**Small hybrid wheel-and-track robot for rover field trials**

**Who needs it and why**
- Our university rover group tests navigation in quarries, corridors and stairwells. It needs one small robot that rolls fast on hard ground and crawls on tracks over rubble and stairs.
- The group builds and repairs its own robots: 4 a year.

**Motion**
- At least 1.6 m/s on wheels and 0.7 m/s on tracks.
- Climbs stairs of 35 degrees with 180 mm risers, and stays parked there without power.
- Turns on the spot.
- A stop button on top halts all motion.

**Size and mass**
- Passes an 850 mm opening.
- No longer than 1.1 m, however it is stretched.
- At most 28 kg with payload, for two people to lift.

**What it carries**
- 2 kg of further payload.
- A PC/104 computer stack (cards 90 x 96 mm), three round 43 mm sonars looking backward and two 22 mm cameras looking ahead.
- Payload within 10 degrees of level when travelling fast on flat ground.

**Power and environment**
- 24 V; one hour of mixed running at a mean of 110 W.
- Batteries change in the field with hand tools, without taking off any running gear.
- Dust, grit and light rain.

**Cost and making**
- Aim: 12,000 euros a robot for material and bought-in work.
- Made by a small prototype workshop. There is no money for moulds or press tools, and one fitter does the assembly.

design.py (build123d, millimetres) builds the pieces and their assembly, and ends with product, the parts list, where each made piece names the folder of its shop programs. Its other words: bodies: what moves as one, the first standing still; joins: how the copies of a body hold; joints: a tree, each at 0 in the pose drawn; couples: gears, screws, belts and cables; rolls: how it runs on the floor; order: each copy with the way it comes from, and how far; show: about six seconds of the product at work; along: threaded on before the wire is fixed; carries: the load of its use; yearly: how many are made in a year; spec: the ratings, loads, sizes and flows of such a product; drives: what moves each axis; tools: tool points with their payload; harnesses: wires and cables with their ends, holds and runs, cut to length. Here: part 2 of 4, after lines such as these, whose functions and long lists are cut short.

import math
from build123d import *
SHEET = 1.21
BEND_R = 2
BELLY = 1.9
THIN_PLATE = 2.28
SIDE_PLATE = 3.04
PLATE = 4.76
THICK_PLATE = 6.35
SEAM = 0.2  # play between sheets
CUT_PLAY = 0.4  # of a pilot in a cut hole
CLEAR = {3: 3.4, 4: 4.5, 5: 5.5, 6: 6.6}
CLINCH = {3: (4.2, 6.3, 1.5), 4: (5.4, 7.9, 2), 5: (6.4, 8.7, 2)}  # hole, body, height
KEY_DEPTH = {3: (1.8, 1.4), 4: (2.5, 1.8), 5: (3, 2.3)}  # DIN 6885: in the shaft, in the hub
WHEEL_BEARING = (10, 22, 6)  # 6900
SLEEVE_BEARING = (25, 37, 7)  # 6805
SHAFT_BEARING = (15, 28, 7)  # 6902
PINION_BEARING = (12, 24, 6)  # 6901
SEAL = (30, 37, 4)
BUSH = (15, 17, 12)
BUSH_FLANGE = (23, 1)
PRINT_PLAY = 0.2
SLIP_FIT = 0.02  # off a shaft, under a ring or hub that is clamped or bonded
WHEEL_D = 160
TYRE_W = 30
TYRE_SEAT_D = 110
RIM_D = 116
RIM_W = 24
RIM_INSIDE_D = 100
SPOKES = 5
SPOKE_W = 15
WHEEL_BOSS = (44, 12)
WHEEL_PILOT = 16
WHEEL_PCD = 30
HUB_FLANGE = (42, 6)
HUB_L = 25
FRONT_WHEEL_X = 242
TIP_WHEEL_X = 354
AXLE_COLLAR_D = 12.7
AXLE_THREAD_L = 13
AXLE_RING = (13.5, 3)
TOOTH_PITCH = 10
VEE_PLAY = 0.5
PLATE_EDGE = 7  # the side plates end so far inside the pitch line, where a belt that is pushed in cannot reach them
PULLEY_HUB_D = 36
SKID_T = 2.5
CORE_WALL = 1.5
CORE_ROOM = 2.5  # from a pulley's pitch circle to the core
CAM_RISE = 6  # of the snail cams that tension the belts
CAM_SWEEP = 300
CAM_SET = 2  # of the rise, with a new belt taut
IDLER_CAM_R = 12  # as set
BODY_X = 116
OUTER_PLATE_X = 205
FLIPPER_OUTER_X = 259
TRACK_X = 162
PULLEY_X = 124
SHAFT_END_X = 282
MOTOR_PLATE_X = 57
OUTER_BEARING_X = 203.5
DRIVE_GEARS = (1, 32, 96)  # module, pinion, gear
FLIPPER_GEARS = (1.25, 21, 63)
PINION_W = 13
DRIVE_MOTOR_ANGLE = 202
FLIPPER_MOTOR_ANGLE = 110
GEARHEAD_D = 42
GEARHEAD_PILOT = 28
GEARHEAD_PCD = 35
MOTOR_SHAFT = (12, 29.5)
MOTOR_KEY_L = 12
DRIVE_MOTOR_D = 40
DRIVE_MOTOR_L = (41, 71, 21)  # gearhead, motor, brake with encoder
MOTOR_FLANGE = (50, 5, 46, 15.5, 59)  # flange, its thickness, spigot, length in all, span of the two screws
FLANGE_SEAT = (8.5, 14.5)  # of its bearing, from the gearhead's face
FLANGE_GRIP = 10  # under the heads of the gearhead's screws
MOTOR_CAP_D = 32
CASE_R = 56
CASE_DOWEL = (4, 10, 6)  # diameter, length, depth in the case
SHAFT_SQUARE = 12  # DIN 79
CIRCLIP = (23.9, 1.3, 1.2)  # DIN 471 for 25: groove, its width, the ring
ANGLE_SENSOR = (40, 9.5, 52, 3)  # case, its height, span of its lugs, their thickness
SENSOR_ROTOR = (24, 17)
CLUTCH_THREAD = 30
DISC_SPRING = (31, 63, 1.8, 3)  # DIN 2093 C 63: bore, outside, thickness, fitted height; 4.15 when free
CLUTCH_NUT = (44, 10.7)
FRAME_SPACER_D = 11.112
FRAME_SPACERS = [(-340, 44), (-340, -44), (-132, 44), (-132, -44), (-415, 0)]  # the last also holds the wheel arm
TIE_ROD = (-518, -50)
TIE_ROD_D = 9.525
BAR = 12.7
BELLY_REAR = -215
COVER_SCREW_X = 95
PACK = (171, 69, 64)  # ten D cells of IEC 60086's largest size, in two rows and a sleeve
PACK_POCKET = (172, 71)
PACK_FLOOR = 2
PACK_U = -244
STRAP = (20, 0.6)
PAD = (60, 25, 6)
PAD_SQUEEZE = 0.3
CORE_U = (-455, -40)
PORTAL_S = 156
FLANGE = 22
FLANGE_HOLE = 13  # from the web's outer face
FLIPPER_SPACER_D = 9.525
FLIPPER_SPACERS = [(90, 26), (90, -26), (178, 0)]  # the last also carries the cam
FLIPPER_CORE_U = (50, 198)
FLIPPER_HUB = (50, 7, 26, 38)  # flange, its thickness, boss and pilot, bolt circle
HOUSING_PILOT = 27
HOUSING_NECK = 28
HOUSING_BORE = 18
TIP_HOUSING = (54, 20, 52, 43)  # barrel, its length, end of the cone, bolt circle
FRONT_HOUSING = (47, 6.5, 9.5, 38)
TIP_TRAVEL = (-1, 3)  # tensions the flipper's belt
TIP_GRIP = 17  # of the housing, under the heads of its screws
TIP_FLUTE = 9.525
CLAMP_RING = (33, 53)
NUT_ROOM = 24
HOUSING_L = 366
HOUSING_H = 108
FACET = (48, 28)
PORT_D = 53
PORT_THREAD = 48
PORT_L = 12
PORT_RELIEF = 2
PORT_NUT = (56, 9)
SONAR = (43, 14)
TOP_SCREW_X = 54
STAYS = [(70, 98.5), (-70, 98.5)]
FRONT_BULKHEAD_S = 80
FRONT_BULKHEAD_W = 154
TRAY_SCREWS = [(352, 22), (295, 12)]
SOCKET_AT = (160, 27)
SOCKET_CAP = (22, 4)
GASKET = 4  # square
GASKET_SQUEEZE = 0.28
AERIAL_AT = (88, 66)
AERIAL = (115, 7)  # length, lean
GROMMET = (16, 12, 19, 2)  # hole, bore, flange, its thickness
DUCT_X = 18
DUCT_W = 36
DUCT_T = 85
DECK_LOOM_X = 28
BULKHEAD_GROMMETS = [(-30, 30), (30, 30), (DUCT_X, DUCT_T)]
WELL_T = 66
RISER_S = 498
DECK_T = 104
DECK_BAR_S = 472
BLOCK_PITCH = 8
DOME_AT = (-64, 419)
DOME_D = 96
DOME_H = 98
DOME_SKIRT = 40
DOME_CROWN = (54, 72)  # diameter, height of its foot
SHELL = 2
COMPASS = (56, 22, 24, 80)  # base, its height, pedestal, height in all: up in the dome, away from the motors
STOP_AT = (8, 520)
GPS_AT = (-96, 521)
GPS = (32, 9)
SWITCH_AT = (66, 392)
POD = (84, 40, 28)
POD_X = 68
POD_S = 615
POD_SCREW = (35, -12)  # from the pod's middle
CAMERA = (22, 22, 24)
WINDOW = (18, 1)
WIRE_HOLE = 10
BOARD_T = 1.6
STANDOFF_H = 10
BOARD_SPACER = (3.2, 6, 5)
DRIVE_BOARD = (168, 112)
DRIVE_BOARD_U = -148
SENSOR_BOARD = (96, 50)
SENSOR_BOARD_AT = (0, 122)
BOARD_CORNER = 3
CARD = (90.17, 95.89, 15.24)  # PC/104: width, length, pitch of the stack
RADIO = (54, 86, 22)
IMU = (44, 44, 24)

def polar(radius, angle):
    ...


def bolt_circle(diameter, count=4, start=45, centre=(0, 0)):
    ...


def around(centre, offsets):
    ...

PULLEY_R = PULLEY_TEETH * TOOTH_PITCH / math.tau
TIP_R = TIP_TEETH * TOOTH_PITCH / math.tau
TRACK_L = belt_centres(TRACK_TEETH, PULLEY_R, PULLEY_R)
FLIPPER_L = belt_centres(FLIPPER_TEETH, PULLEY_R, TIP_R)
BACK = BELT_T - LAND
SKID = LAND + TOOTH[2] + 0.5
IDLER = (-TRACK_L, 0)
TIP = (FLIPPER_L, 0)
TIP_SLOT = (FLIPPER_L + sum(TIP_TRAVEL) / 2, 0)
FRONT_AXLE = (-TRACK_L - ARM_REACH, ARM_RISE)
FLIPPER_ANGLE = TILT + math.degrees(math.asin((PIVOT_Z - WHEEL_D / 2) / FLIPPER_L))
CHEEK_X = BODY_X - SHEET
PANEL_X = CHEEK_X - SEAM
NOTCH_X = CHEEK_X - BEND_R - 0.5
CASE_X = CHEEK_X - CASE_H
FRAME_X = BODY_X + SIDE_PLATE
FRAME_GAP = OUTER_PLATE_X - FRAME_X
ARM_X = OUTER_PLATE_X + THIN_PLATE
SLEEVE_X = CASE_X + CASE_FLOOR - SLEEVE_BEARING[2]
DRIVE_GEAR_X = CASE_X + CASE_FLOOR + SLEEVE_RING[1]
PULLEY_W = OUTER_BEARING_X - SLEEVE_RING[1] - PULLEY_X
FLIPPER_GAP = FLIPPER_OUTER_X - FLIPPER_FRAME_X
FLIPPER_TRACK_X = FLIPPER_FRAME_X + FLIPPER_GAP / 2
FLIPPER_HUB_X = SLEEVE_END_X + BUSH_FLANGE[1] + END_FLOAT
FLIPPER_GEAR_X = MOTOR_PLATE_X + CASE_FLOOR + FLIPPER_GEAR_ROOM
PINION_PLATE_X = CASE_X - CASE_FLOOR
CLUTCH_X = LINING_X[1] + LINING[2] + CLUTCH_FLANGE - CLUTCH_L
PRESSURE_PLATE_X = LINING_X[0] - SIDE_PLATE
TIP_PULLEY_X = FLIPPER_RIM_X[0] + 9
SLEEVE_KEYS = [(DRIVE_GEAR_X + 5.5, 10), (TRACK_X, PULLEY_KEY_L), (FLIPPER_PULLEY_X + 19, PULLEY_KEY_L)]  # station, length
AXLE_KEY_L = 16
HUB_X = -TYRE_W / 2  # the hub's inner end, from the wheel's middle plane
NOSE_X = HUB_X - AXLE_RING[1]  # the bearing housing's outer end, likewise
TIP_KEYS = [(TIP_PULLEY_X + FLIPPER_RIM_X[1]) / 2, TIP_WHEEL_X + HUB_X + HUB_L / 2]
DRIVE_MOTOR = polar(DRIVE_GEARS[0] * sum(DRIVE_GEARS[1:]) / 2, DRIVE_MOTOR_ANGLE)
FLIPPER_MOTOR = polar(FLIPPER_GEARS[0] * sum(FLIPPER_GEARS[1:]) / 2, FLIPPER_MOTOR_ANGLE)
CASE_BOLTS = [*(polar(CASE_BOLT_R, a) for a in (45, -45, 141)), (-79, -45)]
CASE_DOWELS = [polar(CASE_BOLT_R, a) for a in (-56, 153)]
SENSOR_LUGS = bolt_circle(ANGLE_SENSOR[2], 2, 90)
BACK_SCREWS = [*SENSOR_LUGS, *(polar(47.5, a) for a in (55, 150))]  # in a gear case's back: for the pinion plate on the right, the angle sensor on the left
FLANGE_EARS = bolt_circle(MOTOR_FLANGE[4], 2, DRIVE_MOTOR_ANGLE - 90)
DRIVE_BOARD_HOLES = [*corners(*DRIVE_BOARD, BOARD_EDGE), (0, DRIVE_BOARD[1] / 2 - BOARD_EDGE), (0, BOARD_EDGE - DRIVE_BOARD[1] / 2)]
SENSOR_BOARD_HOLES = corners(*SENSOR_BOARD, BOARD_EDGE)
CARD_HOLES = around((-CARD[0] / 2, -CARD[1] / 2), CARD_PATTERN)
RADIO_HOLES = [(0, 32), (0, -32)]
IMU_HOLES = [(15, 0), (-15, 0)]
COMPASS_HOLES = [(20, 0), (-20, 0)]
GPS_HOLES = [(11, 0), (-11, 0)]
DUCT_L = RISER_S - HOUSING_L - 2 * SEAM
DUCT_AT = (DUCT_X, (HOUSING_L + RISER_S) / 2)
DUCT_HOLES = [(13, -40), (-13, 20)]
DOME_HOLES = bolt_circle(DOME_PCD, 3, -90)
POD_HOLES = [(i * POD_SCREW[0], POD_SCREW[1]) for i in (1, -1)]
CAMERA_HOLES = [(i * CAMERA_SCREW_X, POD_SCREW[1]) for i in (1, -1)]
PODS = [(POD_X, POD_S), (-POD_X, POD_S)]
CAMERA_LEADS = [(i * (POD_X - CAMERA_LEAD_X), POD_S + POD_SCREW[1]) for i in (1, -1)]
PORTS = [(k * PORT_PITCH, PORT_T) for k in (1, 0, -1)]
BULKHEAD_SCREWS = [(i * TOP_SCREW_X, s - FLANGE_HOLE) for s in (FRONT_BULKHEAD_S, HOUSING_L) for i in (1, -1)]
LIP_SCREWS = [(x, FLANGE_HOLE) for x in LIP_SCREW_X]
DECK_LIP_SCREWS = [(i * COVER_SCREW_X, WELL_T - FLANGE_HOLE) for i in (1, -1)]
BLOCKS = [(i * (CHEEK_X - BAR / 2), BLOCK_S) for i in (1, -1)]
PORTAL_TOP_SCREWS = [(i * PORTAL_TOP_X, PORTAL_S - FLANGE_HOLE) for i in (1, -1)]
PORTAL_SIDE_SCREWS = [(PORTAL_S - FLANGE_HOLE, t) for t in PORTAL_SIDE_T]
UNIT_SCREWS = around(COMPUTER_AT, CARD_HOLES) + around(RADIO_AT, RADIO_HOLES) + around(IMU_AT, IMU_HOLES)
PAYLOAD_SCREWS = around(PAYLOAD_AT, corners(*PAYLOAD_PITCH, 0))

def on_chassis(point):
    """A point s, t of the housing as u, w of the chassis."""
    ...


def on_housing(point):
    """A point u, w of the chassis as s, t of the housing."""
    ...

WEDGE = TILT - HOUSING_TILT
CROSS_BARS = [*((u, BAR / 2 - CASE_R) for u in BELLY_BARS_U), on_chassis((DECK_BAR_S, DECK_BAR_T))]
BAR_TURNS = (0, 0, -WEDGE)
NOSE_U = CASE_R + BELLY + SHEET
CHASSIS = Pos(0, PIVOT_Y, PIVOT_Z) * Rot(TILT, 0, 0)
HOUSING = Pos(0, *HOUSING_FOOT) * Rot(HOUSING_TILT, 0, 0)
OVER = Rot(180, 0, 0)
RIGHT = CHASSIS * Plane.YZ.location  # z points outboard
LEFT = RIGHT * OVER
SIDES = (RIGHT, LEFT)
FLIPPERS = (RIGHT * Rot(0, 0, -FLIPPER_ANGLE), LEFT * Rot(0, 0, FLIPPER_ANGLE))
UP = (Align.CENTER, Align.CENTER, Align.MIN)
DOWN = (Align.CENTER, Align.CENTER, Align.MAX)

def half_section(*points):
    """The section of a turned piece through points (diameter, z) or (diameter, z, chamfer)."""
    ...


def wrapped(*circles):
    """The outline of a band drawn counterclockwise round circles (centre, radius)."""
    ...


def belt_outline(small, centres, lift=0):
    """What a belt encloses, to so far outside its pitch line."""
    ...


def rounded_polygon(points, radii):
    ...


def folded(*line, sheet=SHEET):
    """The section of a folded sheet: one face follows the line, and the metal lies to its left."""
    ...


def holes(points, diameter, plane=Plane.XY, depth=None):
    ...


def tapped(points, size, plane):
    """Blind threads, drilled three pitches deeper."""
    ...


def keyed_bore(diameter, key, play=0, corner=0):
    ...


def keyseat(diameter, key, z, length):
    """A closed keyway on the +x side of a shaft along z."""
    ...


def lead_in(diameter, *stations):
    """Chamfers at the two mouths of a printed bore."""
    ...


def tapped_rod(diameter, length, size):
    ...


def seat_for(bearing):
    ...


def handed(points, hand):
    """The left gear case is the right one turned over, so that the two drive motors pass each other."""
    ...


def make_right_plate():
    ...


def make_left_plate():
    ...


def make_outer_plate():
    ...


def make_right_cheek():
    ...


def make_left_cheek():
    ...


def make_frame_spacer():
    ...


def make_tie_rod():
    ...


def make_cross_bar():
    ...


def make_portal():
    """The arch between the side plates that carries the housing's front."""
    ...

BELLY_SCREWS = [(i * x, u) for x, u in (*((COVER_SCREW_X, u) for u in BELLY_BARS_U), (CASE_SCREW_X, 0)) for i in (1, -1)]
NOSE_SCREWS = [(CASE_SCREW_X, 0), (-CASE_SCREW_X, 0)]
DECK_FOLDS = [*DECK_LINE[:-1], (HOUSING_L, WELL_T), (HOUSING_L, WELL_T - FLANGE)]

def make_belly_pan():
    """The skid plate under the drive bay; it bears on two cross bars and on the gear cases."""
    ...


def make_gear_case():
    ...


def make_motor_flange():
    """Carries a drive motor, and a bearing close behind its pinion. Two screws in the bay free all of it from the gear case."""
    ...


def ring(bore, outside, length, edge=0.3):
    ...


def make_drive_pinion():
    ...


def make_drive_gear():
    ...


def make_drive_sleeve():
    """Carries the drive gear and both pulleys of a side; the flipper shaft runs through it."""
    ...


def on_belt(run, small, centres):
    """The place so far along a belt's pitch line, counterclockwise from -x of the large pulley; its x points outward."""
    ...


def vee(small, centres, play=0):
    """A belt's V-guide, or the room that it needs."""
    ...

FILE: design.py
def snail(radius, screw):
    """A self-locking cam that stands at this radius when set. A pin spanner turns it, and its screw clamps it."""
    least = radius - CAM_SET
    rim = [polar(least + CAM_RISE * k / 6, CAM_SWEEP * k / 6) for k in range(7)]
    with BuildPart() as cam:
        with BuildSketch():
            with BuildLine():
                for k in (0, 2, 4):
                    ThreePointArc(rim[k:k + 3])
                Line(rim[-1], rim[0])
            make_face()
        extrude(amount=SIDE_PLATE)
        holes([(0, 0)], CLEAR[screw])
        holes([polar(least, CAM_SWEEP - 40)], 4)
    return cam.part


def make_idler_cam():
    return snail(IDLER_CAM_R, 6)


def make_tip_cam():
    return snail(FLIPPER_L - TIP_HOUSING[0] / 2 - FLIPPER_SPACERS[-1][0], 4)


def core_outline(small, centres, ends, skid=0, wall=0):
    """What lies between a belt's two runs and its pulleys, inside skids and end walls of these thicknesses."""
    with BuildSketch() as outline:
        add(belt_outline(small, centres, -SKID - skid))
        with Locations((sum(ends) / 2, 0)):
            Rectangle(ends[1] - ends[0] - 6 * wall, 2 * PULLEY_R, mode=Mode.INTERSECT)
        fillet(outline.vertices(), 4 - skid)  # leads the teeth onto the skids
        for u, radius in ((0, PULLEY_R), (centres, small)):
            with Locations((u, 0)):
                Circle(radius + CORE_ROOM + wall, mode=Mode.SUBTRACT)
    return outline.sketch


def skids(small, centres, ends, ribs, start, width, middle):
    """Two grooved skids on a web and cross ribs, open to both sides."""
    outline, side = core_outline(small, centres, ends), Pos(0, 0, start)
    extrude(side * outline, amount=width)
    extrude(side * core_outline(small, centres, ends, SKID_T, CORE_WALL), amount=width, mode=Mode.SUBTRACT)
    extrude(Pos(0, 0, middle) * outline, amount=CORE_WALL / 2, both=True)
    with Locations([(u, 0, start) for u in ribs]):
        Box(CORE_WALL, 2 * PULLEY_R, width, align=UP)
    add(Pos(0, 0, middle) * vee(small, centres, VEE_PLAY + CORE_WALL))
    extrude(side * outline, amount=width, mode=Mode.INTERSECT)
    add(Pos(0, 0, middle) * vee(small, centres, VEE_PLAY), mode=Mode.SUBTRACT)


CORE_GAP = PULLEY_X - FRAME_X  # clears the heads of the frame's screws
CORE_END_U = 0.3 - PULLEY_R - CORE_ROOM - CORE_WALL  # a flat on the end wall, for a tie mount
PACK_X = ARM_X - PACK[2] - (1 - PAD_SQUEEZE) * PAD[2]


def make_track_core():
    """Each skid is the flange of a deep beam, which leads the ground's blows past the battery pocket into the frame's spacers."""
    length, height = PACK_POCKET
    floor, pitch = PACK_X - FRAME_X, (length + CORE_WALL) / 4
    with BuildPart() as core:
        skids(PULLEY_R, -TRACK_L, CORE_U, [PACK_U + k * pitch for k in range(-4, 5)], CORE_GAP, PULLEY_W, TRACK_X - FRAME_X)
        with BuildSketch(Plane.XY.offset(CORE_GAP)):
            add(core_outline(PULLEY_R, -TRACK_L, CORE_U))
            Rectangle(2 * TRACK_L, height + 2 * CORE_WALL, mode=Mode.INTERSECT)
            Rectangle(2 * TRACK_L, height, mode=Mode.SUBTRACT)
        extrude(amount=PULLEY_W)
        with Locations((-TRACK_L / 2, 0)):
            Box(TRACK_L + 2 * CORE_END_U, height, FRAME_GAP, align=UP, mode=Mode.SUBTRACT)
        with Locations((PACK_U, 0, floor - PACK_FLOOR)):
            Box(length + 2 * CORE_WALL, height, CORE_GAP + PULLEY_W - floor + PACK_FLOOR, align=UP)
        with Locations(FRAME_SPACERS[:4]):
            Cylinder(FRAME_SPACER_D / 2 + 2, FRAME_GAP - PRINT_PLAY, align=UP)
        holes(FRAME_SPACERS[:4], FRAME_SPACER_D + 2 * PRINT_PLAY)
        with Locations((PACK_U, 0, floor)):
            Box(length, height, FRAME_GAP, align=UP, mode=Mode.SUBTRACT)
            Box(STRAP[0] + 6, height, STRAP[1] + 0.1, align=DOWN, mode=Mode.SUBTRACT)
        with Locations((PACK_U + length / 2, 0, floor + 30)):
            Box(4 * CORE_WALL, 24, FRAME_GAP, align=UP, mode=Mode.SUBTRACT)  # notch for the pack's lead
    return core.part


def make_pull_strap():
    """A loop round the pack's middle; its tab stands up when the hatch is off."""
    width, web = STRAP
    top = PACK[2] + web
    with BuildPart() as strap:
        with BuildSketch(Plane.YZ):
            with Locations((0, PACK[2] / 2)):
                RectangleRounded(PACK[1] + 2 * web, PACK[2] + 2 * web, web)
                Rectangle(*PACK[1:], mode=Mode.SUBTRACT)
            Polygon((-10, top), (0, top), (30, top + 3), (30, top + 3 + web), (0, top + web), (-10, top + web), align=None)
        extrude(amount=width / 2, both=True)
    return strap.part


def make_battery_pad():
    with BuildPart() as pad:
        with BuildSketch():
            RectangleRounded(*PAD[:2], 5)
        extrude(amount=PAD[2])
    return pad.part


# Flippers

def flipper_outline():
    return belt_outline(TIP_R, TIP_SLOT[0], -PLATE_EDGE)


def make_flipper_plate():
    travel = TIP_TRAVEL[1] - TIP_TRAVEL[0]
    with BuildPart() as plate:
        extrude(flipper_outline(), amount=PLATE)
        holes([(0, 0)], FLIPPER_HUB[2] + CUT_PLAY)
        holes(bolt_circle(FLIPPER_HUB[3], 6, 30) + FLIPPER_SPACERS, CLEAR[4])
        with BuildSketch():
            with Locations(TIP_SLOT):
                SlotCenterToCenter(travel, HOUSING_PILOT + CUT_PLAY)
            with Locations(bolt_circle(TIP_HOUSING[3], centre=TIP_SLOT)):
                SlotCenterToCenter(travel, CLEAR[4])
        extrude(amount=PLATE, mode=Mode.SUBTRACT)
    return plate.part


def make_flipper_guard():
    with BuildPart() as plate:
        extrude(flipper_outline(), amount=THIN_PLATE)
        holes([(0, 0)], PULLEY_HUB_D + 3)
        holes([TIP_SLOT], NUT_ROOM + 2)
        holes(FLIPPER_SPACERS, CLEAR[4])
    return plate.part


def make_flipper_spacer():
    return tapped_rod(FLIPPER_SPACER_D, FLIPPER_GAP, 4)


def make_flipper_core():
    """Skids for both runs of a flipper's belt."""
    first, last = FLIPPER_SPACERS[0][0], FLIPPER_SPACERS[-1][0]
    with BuildPart() as core:
        skids(TIP_R, FLIPPER_L, FLIPPER_CORE_U, (first, (first + last) / 2, last), 1, FLIPPER_GAP - 2, FLIPPER_GAP / 2)
        with Locations(FLIPPER_SPACERS):
            Cylinder(FLIPPER_SPACER_D / 2 + 2, FLIPPER_GAP - PRINT_PLAY, align=UP)
        holes(FLIPPER_SPACERS, FLIPPER_SPACER_D + 2 * PRINT_PLAY)
    return core.part


def make_flipper_hub():
    flange, thickness, boss, circle = FLIPPER_HUB
    face, end, bore = FLIPPER_OUTER_X + PLATE - FLIPPER_HUB_X, SHAFT_END_X - FLIPPER_HUB_X, SHAFT_SQUARE
    with BuildPart() as hub:
        revolve(half_section((bore, 0, 0.3), (boss, 0, 0.5), (boss, face), (flange, face, 0.3), (flange, face + thickness, 1), (boss, face + thickness), (boss, end, 1), (bore, end, 0.3)), Axis.Z)
        Box(bore, bore, end, align=UP, mode=Mode.SUBTRACT)
        holes(bolt_circle(circle, 6, 30), 4)
    return hub.part


# Wheels

def bearing_housing(sizes, plate, end):
    barrel, length, cone, _ = sizes
    seat, width = seat_for(WHEEL_BEARING)
    with BuildPart() as housing:
        revolve(half_section(
            (seat, 0, 0.4), (HOUSING_PILOT, 0, 0.5), (HOUSING_PILOT, plate), (barrel, plate, 0.3), (barrel, plate + length), (HOUSING_NECK, plate + cone), (HOUSING_NECK, end, 0.4),
            (seat, end, 0.4), (seat, end - width), (HOUSING_BORE, end - width), (HOUSING_BORE, width), (seat, width)), Axis.Z)
    return housing.part


def make_tip_housing():
    end = TIP_WHEEL_X + NOSE_X - FLIPPER_OUTER_X
    with BuildPart() as housing:
        add(bearing_housing(TIP_HOUSING, PLATE, end))
        with BuildSketch(Plane.XY.offset(PLATE + TIP_GRIP)):
            with PolarLocations((TIP_HOUSING[3] + TIP_FLUTE) / 2, 4, 45):
                SlotCenterToCenter(TIP_FLUTE, TIP_FLUTE)  # the screws that clamp it are reached from outside
        extrude(amount=end, mode=Mode.SUBTRACT)
        holes(bolt_circle(TIP_HOUSING[3]), CLEAR[4])
    return housing.part


def make_clamp_ring():
    with BuildPart() as nut_ring:
        Cylinder(CLAMP_RING[1] / 2, SIDE_PLATE, align=UP)
        holes([(0, 0)], CLAMP_RING[0])
        holes(bolt_circle(TIP_HOUSING[3]), 4)
    return nut_ring.part


def make_front_housing():
    with BuildPart() as housing:
        add(bearing_housing(FRONT_HOUSING, THICK_PLATE, FRONT_WHEEL_X + NOSE_X - ARM_X))
        tapped(bolt_circle(FRONT_HOUSING[3]), 4, Plane.XY.offset(THICK_PLATE))
    return housing.part


def axle_section(nut, housing, wheel):
    """An axle with a collar between its bearings and an M8 thread at each end; z = 0 under the inner washer."""
    seat, width = WHEEL_BEARING[0] - SLIP_FIT, WHEEL_BEARING[2]
    first, second, end = housing + width - nut, wheel + NOSE_X - width - nut, wheel + HUB_X + HUB_L - nut
    return half_section(
        (0, -AXLE_THREAD_L), (8, -AXLE_THREAD_L, 0.9), (8, -1.5), (6.4, -1.5), (6.4, 1), (seat, 1, 0.4), (seat, first), (AXLE_COLLAR_D, first), (AXLE_COLLAR_D, second), (seat, second),
        (seat, end - 1, 0.4), (6.4, end - 1), (6.4, end + 1.5), (8, end + 1.5), (8, end + AXLE_THREAD_L, 0.9), (0, end + AXLE_THREAD_L))


def make_tip_axle():
    with BuildPart() as axle:
        revolve(axle_section(TIP_PULLEY_X, FLIPPER_OUTER_X, TIP_WHEEL_X), Axis.Z)
        for x in TIP_KEYS:
            keyseat(WHEEL_BEARING[0], 3, x - TIP_PULLEY_X, AXLE_KEY_L)
    return axle.part


FRONT_NUT_X = ARM_X - AXLE_RING[1]


def make_front_axle():
    with BuildPart() as axle:
        revolve(axle_section(FRONT_NUT_X, ARM_X, FRONT_WHEEL_X), Axis.Z)
    return axle.part


def make_axle_ring():
    return ring(WHEEL_BEARING[0] + 0.2, *AXLE_RING)


def make_wheel_hub():
    flange, face, bore = HUB_FLANGE[0], HUB_L - HUB_FLANGE[1], WHEEL_BEARING[0]
    with BuildPart() as hub:
        revolve(half_section((bore, 0, 0.4), (WHEEL_PILOT, 0, 0.5), (WHEEL_PILOT, face), (flange, face, 0.3), (flange, HUB_L, 1.5), (bore, HUB_L, 0.3)), Axis.Z)
        extrude(keyed_bore(bore, 3), amount=HUB_L, mode=Mode.SUBTRACT)
        holes(bolt_circle(WHEEL_PCD), 4)
    return hub.part


BOSS_X = HUB_X + HUB_L - HUB_FLANGE[1] - WHEEL_BOSS[1]
BEAD = [(RIM_D, RIM_W / 2 - 2), (TYRE_SEAT_D, RIM_W / 2 - 6)]  # the side of the rim's channel


def make_wheel_centre():
    with BuildPart() as centre:
        revolve(half_section((RIM_INSIDE_D, -RIM_W / 2, 2), (RIM_D, -RIM_W / 2, 0.5), *handed(BEAD, -1), *BEAD[::-1], (RIM_D, RIM_W / 2, 0.5), (RIM_INSIDE_D, RIM_W / 2, 2)), Axis.Z)
        with BuildSketch(Plane.XY.offset(BOSS_X)) as web:
            Circle(RIM_INSIDE_D / 2 + 1)
            Circle(RIM_INSIDE_D / 2 - 6, mode=Mode.SUBTRACT)
            with PolarLocations(RIM_INSIDE_D / 4, SPOKES):
                Rectangle(RIM_INSIDE_D / 2, SPOKE_W)
            Circle(WHEEL_BOSS[0] / 2)
            fillet([v for v in web.vertices() if math.hypot(v.X, v.Y) < RIM_INSIDE_D / 2], 6)
        extrude(amount=WHEEL_BOSS[1])
        holes([(0, 0)], WHEEL_PILOT + PRINT_PLAY)
        lead_in(WHEEL_PILOT, BOSS_X, BOSS_X + WHEEL_BOSS[1])
        holes(bolt_circle(WHEEL_PCD), CLEAR[4])
    return centre.part


def make_tyre():
    crown = (WHEEL_D - TYRE_W) / 2
    bead = [(d / 2, z) for d, z in BEAD]
    with BuildPart() as tyre:
        with BuildSketch(Plane.XZ):
            with BuildLine():
                Polyline(*bead, *handed(bead[::-1], -1))
                for side in (1, -1):
                    TangentArc((crown, side * TYRE_W / 2), handed(bead, side)[0], tangent=(-1, 0))
                CenterArc((crown, 0), TYRE_W / 2, -90, 180)
            make_face()
        revolve(axis=Axis.Z)
    return tyre.part


# Payload housing

HOUSING_LINE = [(HOUSING_L, HOUSING_H), (FACET[0], HOUSING_H), (0, HOUSING_H - FACET[1])]


def make_housing_tray():
    with BuildPart() as tray:
        extrude(Plane.XZ * folded((-BODY_X, HOUSING_H), (-BODY_X, 0), (BODY_X, 0), (BODY_X, HOUSING_H)), amount=HOUSING_L, dir=(0, 1, 0))
        extrude(Plane.YZ * rounded_polygon([*HOUSING_LINE, (0, -1), (HOUSING_L, -1)], [1, BEND_R + SHEET, BEND_R + SHEET]), amount=BODY_X + 1, both=True, mode=Mode.INTERSECT)
        holes(BULKHEAD_SCREWS + LIP_SCREWS + UNIT_SCREWS, CLEAR[3])
        holes(PORTAL_TOP_SCREWS, CLEAR[4])
        holes(PAYLOAD_SCREWS, CLINCH[4][0])
        holes(around(SENSOR_BOARD_AT, SENSOR_BOARD_HOLES), CLINCH[3][0])
        holes(TRAY_SCREWS, CLINCH[4][0], Plane.YZ)
        holes([SOCKET_AT], 12 + CUT_PLAY, Plane.YZ.offset(BODY_X), 2 * SHEET)
    return tray.part


def corner_notches():
    """Room for the tray's two bends."""
    with Locations((PANEL_X, 0), (-PANEL_X, 0)):
        Box(2 * (PANEL_X - NOTCH_X), 3 * FLANGE, 2 * SHEET + BEND_R + 1, align=UP, mode=Mode.SUBTRACT)


def make_housing_cover():
    with BuildPart() as cover:
        extrude(Plane.YZ * folded(*HOUSING_LINE, (0, SHEET), (FLANGE, SHEET)), amount=PANEL_X, both=True)
        corner_notches()
        holes(PORTS, PORT_THREAD + CUT_PLAY, Plane.XZ, 2 * SHEET)
        holes(LIP_SCREWS, CLINCH[3][0], depth=3 * SHEET)
        holes(BULKHEAD_SCREWS, CLEAR[3])
        holes([AERIAL_AT], 8 + CUT_PLAY)
    return cover.part


def make_cover_gasket():
    """Soft foam on a side wall of the tray, behind the seam; the cover and the rear bulkhead press on its edge."""
    top, rear, foot = HOUSING_H - SHEET, HOUSING_L - SHEET, BEND_R + SHEET
    seat = [(rear, -FLANGE), (rear, top - SHEET), (rear - FLANGE, top - SHEET), (rear - FLANGE - 3, top), (FACET[0] + 0.3, top), (SHEET, HOUSING_H - FACET[1] - 0.7), (SHEET, -FLANGE)]
    with BuildPart() as gasket:
        with BuildSketch():
            add(rounded_polygon(seat, [0, BEND_R, 0, 0, BEND_R, BEND_R]))
            offset(amount=GASKET_SQUEEZE * GASKET)
            offset(amount=-GASKET, mode=Mode.SUBTRACT)
            split(bisect_by=Plane.ZX.offset(foot))
        extrude(amount=GASKET)
    return gasket.part


def bulkhead_channel(half_width):
    top = HOUSING_H - SHEET
    extrude(Plane.YZ * folded((-FLANGE, SHEET), (0, SHEET), (0, top), (-FLANGE, top)), amount=half_width, both=True)
    holes([(TOP_SCREW_X, -FLANGE_HOLE), (-TOP_SCREW_X, -FLANGE_HOLE)], CLINCH[3][0])
    holes(STAYS, CLEAR[4], Plane.XZ)


def make_cover_stay():
    """Ties the bulkheads together, and bears the cover when a hand leans on it."""
    return tapped_rod(TIE_ROD_D, HOUSING_L - SHEET - FRONT_BULKHEAD_S, 4)


def make_front_bulkhead():
    with BuildPart() as bulkhead:
        bulkhead_channel(FRONT_BULKHEAD_W / 2)
        with BuildSketch(Plane.XZ):
            with Locations((0, HOUSING_H / 2)):
                RectangleRounded(FRONT_BULKHEAD_W - 24, HOUSING_H - 32, 12)
        extrude(amount=SHEET, mode=Mode.SUBTRACT)
    return bulkhead.part


def make_rear_bulkhead():
    with BuildPart() as bulkhead:
        bulkhead_channel(PANEL_X)
        corner_notches()
        holes(BULKHEAD_GROMMETS, GROMMET[0], Plane.XZ)
        holes(DECK_LIP_SCREWS, CLEAR[3] + CUT_PLAY, Plane.XZ)
    return bulkhead.part


def make_port_ring():
    bore, relief = SONAR[0] + SEAM, PORT_THREAD - 1.5
    with BuildPart() as port:
        revolve(half_section((bore, -PORT_L, 0.3), (PORT_THREAD, -PORT_L, 0.8), (PORT_THREAD, -PORT_RELIEF), (relief, -PORT_RELIEF), (relief, 0), (PORT_D, 0), (PORT_D, 2, 0.8), (SONAR[0] - 3, 2, 1.2), (SONAR[0] - 3, 0), (bore, 0)), Axis.Z)
    return port.part


def make_port_nut():  # knurled
    return ring(PORT_THREAD, *PORT_NUT)


# Deck

DECK_SCREWS = [(COVER_SCREW_X, DECK_BAR_S), (-COVER_SCREW_X, DECK_BAR_S), *around((0, -BLOCK_PITCH / 2), BLOCKS)]
WELL_SHELL_SCREWS = around(DOME_AT, DOME_HOLES) + around(DUCT_AT, DUCT_HOLES)
POD_SCREWS = [p for pod in PODS for p in around(pod, POD_HOLES)]
CAMERA_SCREWS = [p for pod in PODS for p in around(pod, CAMERA_HOLES)]


def make_deck():
    """Lid of the drive bay: a lip on the rear bulkhead, the well, the riser, the camera deck and the nose."""
    nose = Plane((0, *on_housing((NOSE_U, 0))), x_dir=(1, 0, 0), z_dir=(0, *polar(1, WEDGE)))
    with BuildPart() as deck:
        extrude(Plane.YZ * folded(*DECK_FOLDS), amount=PANEL_X, both=True)
        holes(DECK_LIP_SCREWS, CLINCH[3][0], Plane.XZ.offset(-HOUSING_L), 2 * SHEET)
        holes(DECK_SCREWS + WELL_SHELL_SCREWS + POD_SCREWS + CAMERA_SCREWS + around(DOME_AT, COMPASS_HOLES) + around(GPS_AT, GPS_HOLES), CLEAR[3])
        holes([DOME_AT, GPS_AT, *CAMERA_LEADS], WIRE_HOLE + 2)
        holes([SWITCH_AT], 12 + CUT_PLAY)
        holes([STOP_AT], 16 + SEAM)
        holes([(DUCT_X, DUCT_T)], GROMMET[0], Plane.XZ.offset(-RISER_S), 2 * SHEET)
        holes(NOSE_SCREWS, CLEAR[3], nose, 2 * SHEET)
    return deck.part


def screw_bosses(points, height):
    with Locations(points):
        Cylinder(5.2, height, align=UP)
    holes(points, 2.3, depth=11)


def dome_section(wall):
    skirt, crown, top = DOME_D / 2 - wall, DOME_CROWN[0] / 2 - wall, DOME_H - wall
    return Plane.XZ * rounded_polygon(
        [(0, 0), (skirt, 0), (skirt, DOME_SKIRT + 10 - 0.4 * wall), (crown + 2, DOME_CROWN[1] - 0.4 * wall), (crown - 1, top), (0, top)], [0, 0, 30 - wall, 10 + wall, 12 - wall])


def make_dome():
    with BuildPart() as dome:
        revolve(dome_section(0), Axis.Z)
        revolve(dome_section(SHELL), Axis.Z, mode=Mode.SUBTRACT)
        screw_bosses(DOME_HOLES, 13)
    return dome.part


def make_cable_duct():
    height = DECK_T - WELL_T
    with BuildPart() as duct:
        Box(DUCT_W, DUCT_L, height, align=UP)
        fillet(duct.edges().filter_by(Axis.Y).group_by(Axis.Z)[-1], SHELL)
        chamfer(duct.edges().filter_by(Axis.X).group_by(Axis.Z)[0].sort_by(Axis.Y)[-1], BEND_R)  # clears the riser's bend
        Box(DUCT_W - 2 * SHELL, DUCT_L, height - SHELL, align=UP, mode=Mode.SUBTRACT)
        with Locations(DUCT_HOLES):
            Box(8, 8, 12, align=UP)
        holes(DUCT_HOLES, 2.3, depth=10)
    return duct.part


def make_camera_bar():
    with BuildPart() as bar:
        with BuildSketch():
            RectangleRounded(2 * POD_X + POD[0], POD[1], 6)
        extrude(amount=THIN_PLATE)
        holes(around((0, -POD_S), POD_SCREWS + CAMERA_SCREWS), CLEAR[3])
        holes(around((0, -POD_S), CAMERA_LEADS), WIRE_HOLE)
    return bar.part


def make_camera_pod():
    width, depth, height = POD
    front = Plane.XZ.offset(-depth / 2)
    with BuildPart() as pod:
        Box(width, depth, height, align=UP)
        fillet(pod.edges().filter_by(Axis.Y).group_by(Axis.Z)[-1], 12)
        fillet((pod.edges() - pod.edges().filter_by(Axis.Y)).filter_by_position(Axis.Z, 1, height), 6)
        offset(amount=-SHELL, openings=pod.faces().sort_by(Axis.Z)[0])
        screw_bosses(POD_HOLES, 13)
        holes([(0, CAMERA[2] / 2)], WINDOW[0] - 3, front, 2 * SHELL)
        holes([(0, CAMERA[2] / 2)], WINDOW[0] + 1, front, WINDOW[1])
    return pod.part


# Boards

def board(size, screws):
    with BuildPart() as blank:
        with BuildSketch():
            RectangleRounded(*size, BOARD_CORNER)
        extrude(amount=BOARD_T)
        holes(screws, 3.2)
    return blank.part


def make_drive_board():
    return board(DRIVE_BOARD, DRIVE_BOARD_HOLES)


def make_sensor_board():
    return board(SENSOR_BOARD, SENSOR_BOARD_HOLES)


# Bought parts

SCREW_HEADS = {"ISO7380": {3: (5.7, 1.65, 2), 4: (7.6, 2.2, 2.5), 5: (9.5, 2.75, 3), 6: (10.5, 3.3, 4)}, "ISO4762": {4: (7, 4, 3), 5: (8.5, 5, 4)}, "low": {3: (6, 0.8, 2)}}  # head, its height, key


def make_screw(size, length, standard="ISO7380"):
    head, height, key = SCREW_HEADS[standard][size]
    with BuildPart() as screw:
        Cylinder(head / 2, height, align=UP)
        fillet(screw.edges().sort_by(Axis.Z)[-1], height * (0.85 if standard == "ISO7380" else 0.1))
        Cylinder(size / 2, length, align=DOWN)
        with BuildSketch(Plane.XY.offset(height)):
            RegularPolygon(key / 2, 6, major_radius=False)
        extrude(amount=-0.6 * height, mode=Mode.SUBTRACT)
    return screw.part


def revolved(*points):
    with BuildPart() as part:
        revolve(half_section(*points), Axis.Z)
    return part.part


def make_hex_screw(size, length, flats, height):
    with BuildPart() as screw:
        with BuildSketch():
            RegularPolygon(flats / 2, 6, major_radius=False)
        extrude(amount=height)
        Cylinder(size / 2, length, align=DOWN)
    return screw.part


def make_set_screw(size, length):
    with BuildPart() as screw:
        revolve(half_section((0, -length), (size, -length, 0.12 * size), (size, 0), (0, 0)), Axis.Z)
        with BuildSketch():
            RegularPolygon(size / 4, 6, major_radius=False)
        extrude(amount=-0.38 * length, mode=Mode.SUBTRACT)
    return screw.part


def make_tapping_screw(length):
    return revolved((0, -length), (0.6, -length), (2.9, 2.3 - length), (2.9, 0), (5.5, 0), (5.5, 2.4, 1), (0, 2.4))


def make_washer(bore, outside, thickness):
    return revolved((bore, 0), (outside, 0), (outside, thickness), (bore, thickness))


def make_clinch_nut(size):
    shank, body, height = CLINCH[size]
    return revolved((size, -0.9), (shank, -0.9), (shank, 0), (body, 0), (body, height), (size, height))


def make_nut(size, flats, height, collar=0):
    with BuildPart() as nut:
        with BuildSketch():
            RegularPolygon(flats / 2, 6, major_radius=False)
        extrude(amount=height)
        if collar:
            with Locations((0, 0, height)):
                Cone(0.47 * flats, 0.4 * flats, collar, align=UP)
        holes([(0, 0)], size)
    return nut.part


def make_dowel(diameter, length):
    return revolved((0, 0), (diameter, 0, diameter / 10), (diameter, length, diameter / 10), (0, length))


def make_bearing(bore, outside, width):
    """Inner and outer ring."""
    race = bore + 0.32 * (outside - bore)
    return make_washer(bore, race, width), revolved((race + 0.4, 0), (outside, 0, 0.3), (outside, width, 0.3), (race + 0.4, width))


def make_bush():
    bore, outside, length = BUSH
    flange, thickness = BUSH_FLANGE
    return revolved((bore + 0.04, thickness - length), (outside, thickness - length, 0.4), (outside, 0), (flange, 0), (flange, thickness), (bore + 0.04, thickness, 0.4))


def make_seal():
    bore, outside, width = SEAL
    return revolved((bore, 0), (bore + 1.6, 0), (bore + 3, width - 1), (outside - 2, width - 1), (outside - 2, 0), (outside, 0, 0.3), (outside, width), (bore + 1.6, width), (bore, 0.6))


def make_key(size, length):
    with BuildPart() as key:
        with BuildSketch():
            SlotOverall(length, size)
        extrude(amount=size)
        chamfer(key.faces().sort_by(Axis.Z)[-1].edges(), 0.2)
    return key.part


def make_motor_key():
    with BuildPart() as key:
        Box(MOTOR_KEY_L, 4, 4, align=UP)
        chamfer(key.edges().filter_by(Axis.X), 0.2)
    return key.part


def make_disc_spring():
    bore, outside, thickness, height = DISC_SPRING
    return revolved((bore, 0), (outside, height - thickness), (outside, height), (bore, thickness))


def make_clutch_nut():
    outside, height = CLUTCH_NUT
    with BuildPart() as nut:
        revolve(half_section((CLUTCH_THREAD, 0), (outside, 0, 1), (outside, height - 3), (outside - 6, height - 3), (outside - 6, height, 1), (CLUTCH_THREAD, height)), Axis.Z)
        with PolarLocations(outside / 2, 4):
            Box(5, 5, height, align=UP, mode=Mode.SUBTRACT)
    return nut.part


def make_angle_sensor():
    case, height, _, lug = ANGLE_SENSOR
    with BuildPart() as sensor:
        extrude(wrapped(*((p, 6) for p in SENSOR_LUGS)), amount=lug)
        Cylinder(case / 2, height, align=UP)
        holes([(0, 0)], SENSOR_ROTOR[0] + 0.2)
        holes(SENSOR_LUGS, CLEAR[5])
    return sensor.part


ROTOR_SCREW_Z = (ANGLE_SENSOR[1] + SENSOR_ROTOR[1]) / 2


def make_sensor_rotor():
    outside, length = SENSOR_ROTOR
    with BuildPart() as rotor:
        revolve(half_section((SHAFT_BEARING[0], 1, 0.4), (outside, 1), (outside, length, 0.5), (SHAFT_BEARING[0], length, 0.4)), Axis.Z)
        holes([(0, ROTOR_SCREW_Z)], 4, Plane.YZ.offset(outside / 2), outside / 2)
    return rotor.part


def make_circlip():
    inner = CIRCLIP[0] / 2
    with BuildPart() as clip:
        with BuildSketch():
            with Locations((0, 0.6)):
                Circle(inner + 2.4)
            Rectangle(12.2, inner + 3.4, align=(Align.CENTER, Align.MAX))
            Circle(inner, mode=Mode.SUBTRACT)
            Rectangle(4.2, 2 * inner, align=(Align.CENTER, Align.MAX), mode=Mode.SUBTRACT)
        extrude(amount=CIRCLIP[2])
        holes([(4.1, -inner - 1.6), (-4.1, -inner - 1.6)], 2)
    return clip.part


def make_grommet(hole, bore, flange, lip):
    return revolved((bore, -lip, 0.5), (hole, -lip), (flange, -0.5), (flange, 0), (hole, 0), (hole, SHEET), (flange, SHEET), (flange, SHEET + 0.5), (hole, SHEET + lip), (bore, SHEET + lip, 0.5))


def make_gearmotor(diameter, lengths):
    """Gearhead, motor and rear cap, behind the mounting face at z = 0."""
    head, motor, end = -lengths[0], -sum(lengths[:2]), -sum(lengths)
    bore = MOTOR_SHAFT[0] + 0.06
    with BuildPart() as case:
        revolve(half_section(
            (0, end), (MOTOR_CAP_D, end, 1), (MOTOR_CAP_D, motor), (diameter, motor, 0.5), (diameter, head), (GEARHEAD_D, head, 1), (GEARHEAD_D, 0, 0.5),
            (GEARHEAD_PILOT - 0.04, 0), (GEARHEAD_PILOT - 0.04, 2, 0.4), (bore, 2), (bore, -18), (0, -18)), Axis.Z)
        holes(bolt_circle(GEARHEAD_PCD), 4, depth=9)
    return case.part


def make_gearmotor_shaft():
    diameter, length = MOTOR_SHAFT
    with BuildPart() as shaft:
        revolve(half_section((0, -17.9), (diameter, -17.9), (diameter, length, 0.5), (0, length)), Axis.Z)
        keyseat(diameter, 4, length, 46)  # runs out at the end
    return shaft.part


PACK_SOCKET_Z = 50


def make_battery_pack():
    with BuildPart() as pack:
        with BuildSketch():
            with GridLocations(PACK[0] / 5 - 0.1, PACK[1] / 2, 5, 2):
                Circle(PACK[1] / 4)
            RectangleRounded(PACK[0] - 3, PACK[1] - 6, PACK[1] / 4)  # the sleeve round the cells
        extrude(amount=PACK[2])
        with Locations(Pos(PACK[0] / 2, 0, PACK_SOCKET_Z) * Rot(0, 90, 0)):  # XT60
            Box(10.2, 17.5, 10, align=DOWN)
            Box(7.4, 15, 8.2, align=DOWN, mode=Mode.SUBTRACT)
    return pack.part


SOCKET_H = 6
POWER_SOCKET_H = 9
SMA_L = 8


def socket(place, pins, pitch=2, width=4.5, height=SOCKET_H):
    """The shroud of a JST header."""
    length = pins * pitch + (1.8 if pitch == 2 else 0)
    with Locations(place):
        Box(length + 1.6, width + 1.6, height, align=UP)
    with Locations(place * Pos(0, 0, 1)):
        Box(length + 0.3, width + 0.3, height, align=UP, mode=Mode.SUBTRACT)


COMPUTER_TOP = 8 + 2 * CARD[2] + BOARD_T
COMPUTER_SOCKETS = {"sensors": (10, -43, 4), "radio": (33, 0, 6), "drive": (-10, 40, 3), "right camera": (30, 26, 3), "left camera": (14, 26, 3)}  # x, s, pins
COMPUTER_POWER = (-26, 38)


def make_computer():
    with BuildPart() as stack:
        for k in range(3):
            with Locations((0, 0, 8 + k * CARD[2])):
                Box(*CARD[:2], BOARD_T, align=UP)
                with Locations((-12, -8), (14, -14)):
                    Box(22, 22, BOARD_T + 3, align=UP)
        with Locations(CARD_HOLES):
            Cylinder(3, COMPUTER_TOP + 2, align=UP)
        with Locations((0, 14 - CARD[1] / 2, 8)):
            Box(81, 5, 2 * CARD[2] + 10, align=UP)  # bus connector
        holes(CARD_HOLES, 3, depth=8)
        for x, s, pins in COMPUTER_SOCKETS.values():
            socket(Pos(x, s, COMPUTER_TOP), pins)
        socket(Pos(*COMPUTER_POWER, COMPUTER_TOP), 2, 3.96, 8.5, POWER_SOCKET_H)
    return stack.part

def cased_unit(size, screws, pins):
    with BuildPart() as unit:
        Box(*size, align=UP)
        fillet(unit.edges().filter_by(Axis.Z), 3)
        holes(screws, 3, depth=8)
        socket(Pos(0, 0, size[2]), pins)
    return unit.part


def make_imu():
    return cased_unit(IMU, IMU_HOLES, 4)


def make_radio():
    with BuildPart() as radio:
        add(cased_unit(RADIO, RADIO_HOLES, 6))
        with Locations(Pos(0, -RADIO[1] / 2, RADIO[2] / 2) * Rot(90, 0, 0)):
            Cylinder(3.15, SMA_L, align=UP)  # SMA jack
    return radio.part


def make_sonar():
    diameter, length = SONAR
    with BuildPart() as sonar:
        Cylinder(diameter / 2, length, align=DOWN)
        holes([(0, 0), *(p for k in (1, 2, 3) for p in bolt_circle(11 * k, 6 * k))], 3, depth=1)  # grille
        socket(Pos(0, 0, -length) * OVER, 4)
    return sonar.part


def make_compass():
    base, height, pedestal, top = COMPASS
    with BuildPart() as compass:
        revolve(half_section((0, 0), (base, 0), (base, height, 2), (pedestal, height), (pedestal, top, 3), (0, top)), Axis.Z)
        holes(COMPASS_HOLES, 3, depth=8)
    return compass.part


def make_gps():
    with BuildPart() as gps:
        Cylinder(GPS[0] / 2, GPS[1], align=UP)
        fillet(gps.edges().sort_by(Axis.Z)[-1], 3)
        holes(GPS_HOLES, 3, depth=7.5)
    return gps.part


def make_camera():
    with BuildPart() as camera:
        with Locations((0, POD_SCREW[1] + CAMERA[1] / 2 - 4.5)):
            Box(*CAMERA, align=UP)
        with Locations(Pos(0, 0, CAMERA[2] / 2) * Rot(-90, 0, 0)):
            Cylinder(6, 12, align=UP)  # M12 x 0.5 lens
            with Locations((0, 0, 12)):
                Cylinder(7, 5, align=UP)
        holes(CAMERA_HOLES, 3, depth=7)
    return camera.part


def make_window():
    with BuildPart() as window:
        Cylinder(WINDOW[0] / 2, WINDOW[1], align=UP)
    return window.part


AERIAL_STUD = 10


def make_aerial():
    length, lean = AERIAL
    with BuildPart() as aerial:
        revolve(half_section((0, -AERIAL_STUD - SMA_L), (6.3, -AERIAL_STUD - SMA_L), (6.3, -AERIAL_STUD), (8, -AERIAL_STUD), (8, 0), (12, 0), (12, 6, 1), (0, 6)), Axis.Z)
        with Locations(Pos(0, 0, 3) * Rot(lean, 0, 0)):
            add(revolved((0, 0), (9, 0), (8.5, 35), (5, length - 3, 1.5), (0, length - 3)))
    return aerial.part


BUTTON_DEPTH = 19.5
BUTTON_TABS = (-3, 3)
BUTTON_COLLAR = (20, 5)
BUTTON_TRAVEL = 4
MUSHROOM = (30, 9)


def make_stop_switch():
    collar, height = BUTTON_COLLAR
    with BuildPart() as body:
        revolve(half_section((0, -15), (16, -15, 0.5), (16, 0), (collar, 0), (collar, height, 0.8), (10.2, height), (10.2, -8), (0, -8)), Axis.Z)
        with Locations([(x, 0, -BUTTON_DEPTH) for x in BUTTON_TABS]):
            Box(0.5, 2.8, 5, align=UP)
    return body.part


def make_stop_button():
    head, height = MUSHROOM
    with BuildPart() as button:
        with Locations((0, 0, BUTTON_COLLAR[1] + BUTTON_TRAVEL)):
            Cylinder(head / 2, height, align=UP)
            Cylinder(5, 12, align=DOWN)
        fillet(button.edges().sort_by(Axis.Z)[-1], 5)
    return button.part


SWITCH_PIVOT = 7.8
SWITCH_THROW = 26
SWITCH_TABS = (-9.5, 0)
SWITCH_DEPTH = 28


def make_main_switch():
    with BuildPart() as switch:
        Box(29, 17.5, 20, align=DOWN)
        revolve(half_section((0, 0), (12, 0), (12, 12, 0.8), (8.7, 12), (8.7, 3), (0, 3)), Axis.Z)
        with Locations([(x, 0, -SWITCH_DEPTH) for x in SWITCH_TABS]):
            Box(0.8, 6.3, 8, align=UP)
    return switch.part


def make_switch_lever():
    with BuildPart() as lever:
        Sphere(4.3)
        Cone(2, 3, 19, align=UP)
        fillet(lever.edges().sort_by(Axis.Z)[-1], 2)
    return lever.part


SOCKET_DEPTH = 18.5
SOCKET_TABS = (0, -4)


def make_charge_socket():
    with BuildPart() as body:
        revolve(half_section((0, -14), (12, -14), (12, 0), (14, 0), (14, 3, 0.5), (6.3, 3), (6.3, -8), (2.45, -8), (2.45, 1, 0.5), (0, 1)), Axis.Z)
        with Locations([(0, y, -SOCKET_DEPTH) for y in SOCKET_TABS]):
            Box(2.8, 0.5, 4.5, align=UP)
    return body.part


def make_socket_cap():
    outside, height = SOCKET_CAP
    return revolved((14, 0), (outside, 0), (outside, height, 0.8), (0, height), (0, height - 0.8), (14, height - 0.8))


TIE_MOUNT = (12.7, 3.2)


def make_tie_mount():
    side, height = TIE_MOUNT
    with BuildPart() as mount:
        Box(side, side, 1, align=UP)
        Box(5, 7, height, align=UP)
        with Locations((0, 0, 1)):
            Box(side, 3, 1.3, align=UP, mode=Mode.SUBTRACT)
    return mount.part


# Places

def both(points, x, frames=SIDES):
    """Places at station x on the right and on the left, for what is turned over with the side; z points outboard."""
    return [frame * Pos(*p, x) for frame in frames for p in points]


def mirrored(points, x, frame=RIGHT):
    """Places that lie opposite each other at station x; z points outboard."""
    return [frame * Pos(*p, 0) * turn * Pos(0, 0, x) for turn in (Rot(), OVER) for p in points]


def alike(x, thickness):
    """Places of a flat piece that lies the same way up on both sides."""
    return [RIGHT * Pos(0, 0, x), RIGHT * Pos(0, 0, -x - thickness)]


def level(points, height, frame=HOUSING):
    return [frame * Pos(*p, height) for p in points]


def meshing(gears, angle):
    """The turn of a pinion that stands at this angle round its gear."""
    _, pinion, gear = gears
    return Rot(0, 0, angle * (1 + gear / pinion) + 180 + 180 / pinion)


def keyed(diameter, key):
    return Pos(diameter / 2 - KEY_DEPTH[key][0], 0, 0) * Rot(0, 90, 0)


def cleats_on(belts, teeth, small, centres, cleats):
    """The places of a belt's cleats; each sinks 0.2 as it is welded on."""
    count, _, first = cleats
    return [belt * on_belt(first + k * teeth * TOOTH_PITCH / count, small, centres) * Pos(BACK - 0.2, 0) for belt in belts for k in range(count)]


AXIS = [(0, 0)]
HOUSING_SIDE = HOUSING * Plane.YZ.location
FACING = Rot(90, 0, 0)  # z toward the front
TIP_WHEELS = both([TIP], TIP_WHEEL_X, FLIPPERS)
FRONT_WHEELS = mirrored([FRONT_AXLE], FRONT_WHEEL_X)
WHEELS = TIP_WHEELS + FRONT_WHEELS
INNER_BEARINGS = both([TIP], FLIPPER_OUTER_X, FLIPPERS) + mirrored([FRONT_AXLE], ARM_X)
WHEEL_BEARINGS = INNER_BEARINGS + [wheel * Pos(0, 0, NOSE_X - WHEEL_BEARING[2]) for wheel in WHEELS]
AXLE_ENDS = [p * OVER for p in both([TIP], TIP_PULLEY_X, FLIPPERS) + mirrored([FRONT_AXLE], FRONT_NUT_X)] + [wheel * Pos(0, 0, HUB_X + HUB_L) for wheel in WHEELS]
IDLER_BEARINGS = both([IDLER], FRAME_X + AXLE_RING[1]) + both([IDLER], OUTER_PLATE_X - AXLE_RING[1] - WHEEL_BEARING[2])
SLEEVE_BEARINGS = both(AXIS, SLEEVE_X) + both(AXIS, OUTER_BEARING_X)
DRIVE_MOTORS = both([DRIVE_MOTOR], CASE_X - MOTOR_FLANGE[1])
FLIPPER_MOTOR_PLACE = RIGHT * Pos(*FLIPPER_MOTOR, MOTOR_PLATE_X)
PINION_BEARINGS = both(AXIS, FLANGE_SEAT[0], DRIVE_MOTORS) + level([FLIPPER_MOTOR], PINION_PLATE_X, RIGHT)
DRIVE_MESH = meshing(DRIVE_GEARS, DRIVE_MOTOR_ANGLE)
FLIPPER_MESH = meshing(FLIPPER_GEARS, FLIPPER_MOTOR_ANGLE + FLIPPER_ANGLE) * Rot(0, 0, -FLIPPER_ANGLE)
DRIVE_PINIONS = both([DRIVE_MOTOR], DRIVE_GEAR_X - 1)
FLIPPER_PINION = RIGHT * Pos(*FLIPPER_MOTOR, FLIPPER_GEAR_X - 0.5)
CASE_BACKS = [place * OVER for place in both(AXIS, CASE_X)]
CLUTCH = FLIPPERS[0] * Pos(0, 0, CLUTCH_X)
DISC_SPRING_PLACE = FLIPPERS[0] * Pos(0, 0, PRESSURE_PLATE_X - DISC_SPRING[3])
MAIN_BELTS = [place * Rot(0, 0, 180) for place in alike(TRACK_X, 0)]
FLIPPER_BELTS = both(AXIS, FLIPPER_TRACK_X, FLIPPERS)
CAM_TURN = Rot(0, 0, -CAM_SWEEP * CAM_SET / CAM_RISE)
IDLER_CAMS = [place * OVER for place in both([IDLER], BODY_X)] + both([IDLER], ARM_X + THICK_PLATE)
PORT_PLACES = [HOUSING * Pos(x, 0, t) * FACING for x, t in PORTS]
POD_PLACES = level(PODS, DECK_T + THIN_PLATE)
BUTTON_PLACE = HOUSING * Pos(*STOP_AT, DECK_T)
SWITCH_PLACE = HOUSING * Pos(*SWITCH_AT, WELL_T - SHEET)
LEVER_PLACE = SWITCH_PLACE * Pos(0, 0, SWITCH_PIVOT) * Rot(0, -SWITCH_THROW / 2, 0)
SOCKET_PLACE = HOUSING_SIDE * Pos(*SOCKET_AT, BODY_X)
DRIVE_BOARD_PLACE = CHASSIS * Pos(0, DRIVE_BOARD_U, BOARD_SPACER[2] + BAR - CASE_R)
SENSOR_BOARD_PLACE = HOUSING * Pos(*SENSOR_BOARD_AT, STANDOFF_H)
DRIVE_BOARD_POSTS = level(DRIVE_BOARD_HOLES, 0, DRIVE_BOARD_PLACE)
SENSOR_BOARD_POSTS = level(SENSOR_BOARD_HOLES, 0, SENSOR_BOARD_PLACE)
TIE_MOUNTS = {  # the bundle runs along y
    "bar": HOUSING * Pos(-66, DECK_BAR_S, WELL_T - SHEET - BAR) * OVER,
    **{name: CHASSIS * Pos(x, BELLY_REAR + BELLY, 10) * FACING * OVER for name, (x, _) in zip(("supply", "charge wall"), BULKHEAD_GROMMETS)},
    **{name: HOUSING * Pos(*p, SHEET) for name, p in (("charge rear", (28, 315)), ("charge front", (28, 200)), ("gps", (10, 225)))},
    **{name: HOUSING * Pos(DECK_LOOM_X, s, DECK_T - SHEET) * OVER for name, s in (("nose", 572), ("riser", 533))},
    "aerial": HOUSING * Pos(CHEEK_X, 130, 60) * Rot(0, -90, 0),
    **{name: place * Rot(90, 0, 0) * Rot(0, -90, 0) for name, place in zip(("right pack", "left pack"), both([(CORE_END_U, 0)], TRACK_X))},
    "duct": HOUSING * Pos(*DUCT_AT, WELL_T),
    "compass": HOUSING * Pos(DOME_AT[0], DOME_AT[1] - 24, WELL_T - SHEET) * OVER,
    "stop": HOUSING * Pos(STOP_AT[0], RISER_S - 11, WELL_T - SHEET) * OVER,
    "gps deck": HOUSING * Pos(-40, 565, DECK_T - SHEET) * OVER * Rot(0, 0, 90),
}
M4_WASHER = (4.3, 9, 0.8)
M6_WASHER = (6.4, 12, 1.6)
M8_WASHER = (8.4, 16, 1.6)
END_WASHER = (5.3, 20, 1.2)


def copies(part, places, shift=Location()):
    return [place * shift * part for place in places]


if __name__ == "__main__":
    m4_washer = make_washer(*M4_WASHER)
    m3x5, m3x8, m3x10, m4x8, m4x12, m4x16, m5x16 = (make_screw(*size) for size in ((3, 5), (3, 8), (3, 10), (4, 8), (4, 12), (4, 16), (5, 16)))
    wheel_inner, wheel_outer = make_bearing(*WHEEL_BEARING)
    sleeve_inner, sleeve_outer = make_bearing(*SLEEVE_BEARING)
    shaft_inner, shaft_outer = make_bearing(*SHAFT_BEARING)
    pinion_inner, pinion_outer = make_bearing(*PINION_BEARING)
    motor_shaft, wheel_hub, m12_nut, m5x10 = make_gearmotor_shaft(), make_wheel_hub(), make_nut(12, 14, 2.5), make_screw(5, 10, "ISO4762")
    bulkheads = [BULKHEAD_SCREWS[:2], BULKHEAD_SCREWS[2:]]
    spacer_feet = [place * Pos(0, 0, -SHEET * (k % 5 in (2, 3))) for k, place in enumerate(mirrored(FRAME_SPACERS, BODY_X))]

    assembly = Compound(children=[
        alike(BODY_X, SIDE_PLATE)[0] * make_right_plate(),  # Right plate-1
        alike(BODY_X, SIDE_PLATE)[1] * make_left_plate(),  # Left plate-1
        alike(CHEEK_X, SHEET)[0] * make_right_cheek(),  # Right cheek-1
        alike(CHEEK_X, SHEET)[1] * make_left_cheek(),  # Left cheek-1
        *copies(make_outer_plate(), alike(OUTER_PLATE_X, THIN_PLATE)),  # Outer plate
        *copies(make_frame_spacer(), mirrored(FRAME_SPACERS, FRAME_X)),  # Frame spacer
        *copies(m5x16, spacer_feet, OVER),  # Spacer screw
        *copies(m5x16, mirrored(FRAME_SPACERS[:4], ARM_X)),  # Plate screw
        *copies(make_cross_bar(), [CHASSIS * Pos(0, *p) * Rot(a, 0, 0) for p, a in zip(CROSS_BARS, BAR_TURNS)]),  # Cross bar
        *copies(m4x16, mirrored(CROSS_BARS, FRAME_X)),  # Bar screw
        RIGHT * Pos(*TIE_ROD, -BODY_X) * make_tie_rod(),  # Tie rod-1
        HOUSING * Pos(0, PORTAL_S, 0) * make_portal(),  # Portal-1
        *copies(m4x12, mirrored([TIE_ROD], FRAME_X)),  # Rod screw
        *copies(m4x8, mirrored([on_chassis(p) for p in PORTAL_SIDE_SCREWS + TRAY_SCREWS], FRAME_X)),  # Frame screw
        *copies(make_clinch_nut(4), mirrored(PORTAL_SIDE_SCREWS, CHEEK_X, HOUSING_SIDE) + level(PORTAL_TOP_SCREWS, -SHEET) + mirrored(TRAY_SCREWS, CHEEK_X, HOUSING_SIDE), OVER),  # Frame nut
        CHASSIS * make_belly_pan(),  # Belly pan-1
        *copies(m3x8, level(BELLY_SCREWS, -CASE_R - BELLY, CHASSIS), OVER),  # Belly screw

        *copies(make_gear_case(), both(AXIS, CASE_X)),  # Gear case
        *copies(make_dowel(*CASE_DOWEL[:2]), both(CASE_DOWELS, CHEEK_X - CASE_DOWEL[2])),  # Case dowel
        *copies(m4x16, both(CASE_BOLTS, FRAME_X)),  # Case screw
        *copies(make_set_screw(5, 8), level(BACK_SCREWS[2:], CASE_X, LEFT), OVER),  # Case plug
        *copies(make_motor_flange(), DRIVE_MOTORS),  # Motor flange
        *copies(make_hex_screw(4, 12, 7, 2.8), both(FLANGE_EARS, 0, DRIVE_MOTORS), OVER),  # Flange screw
        *copies(pinion_inner, PINION_BEARINGS),  # Pinion bearing inner
        *copies(pinion_outer, PINION_BEARINGS),  # Pinion bearing outer
        *copies(make_gearmotor(DRIVE_MOTOR_D, DRIVE_MOTOR_L), DRIVE_MOTORS),  # Drive motor
        *copies(motor_shaft, DRIVE_MOTORS, DRIVE_MESH),  # Drive motor shaft
        *copies(make_drive_pinion(), DRIVE_PINIONS, DRIVE_MESH),  # Drive pinion
        *copies(make_motor_key(), [*(p * DRIVE_MESH for p in DRIVE_PINIONS), FLIPPER_PINION * FLIPPER_MESH], Pos(0, 0, PINION_W / 2) * keyed(MOTOR_SHAFT[0], 4)),  # Motor key
        *copies(make_screw(4, 16, "ISO4762"), both(bolt_circle(GEARHEAD_PCD), FLANGE_GRIP, DRIVE_MOTORS)),  # Gearhead screw
        *copies(make_drive_sleeve(), both(AXIS, SLEEVE_X)),  # Drive sleeve
        *copies(make_drive_gear(), both(AXIS, DRIVE_GEAR_X)),  # Drive gear
        *copies(make_key(5, SLEEVE_KEYS[0][1]), both(AXIS, SLEEVE_KEYS[0][0]), keyed(SLEEVE_BEARING[0], 5)),  # Gear key
        *copies(make_key(5, SLEEVE_KEYS[1][1]), both(AXIS, SLEEVE_KEYS[1][0]) + both(AXIS, SLEEVE_KEYS[2][0]), keyed(SLEEVE_BEARING[0], 5)),  # Pulley key
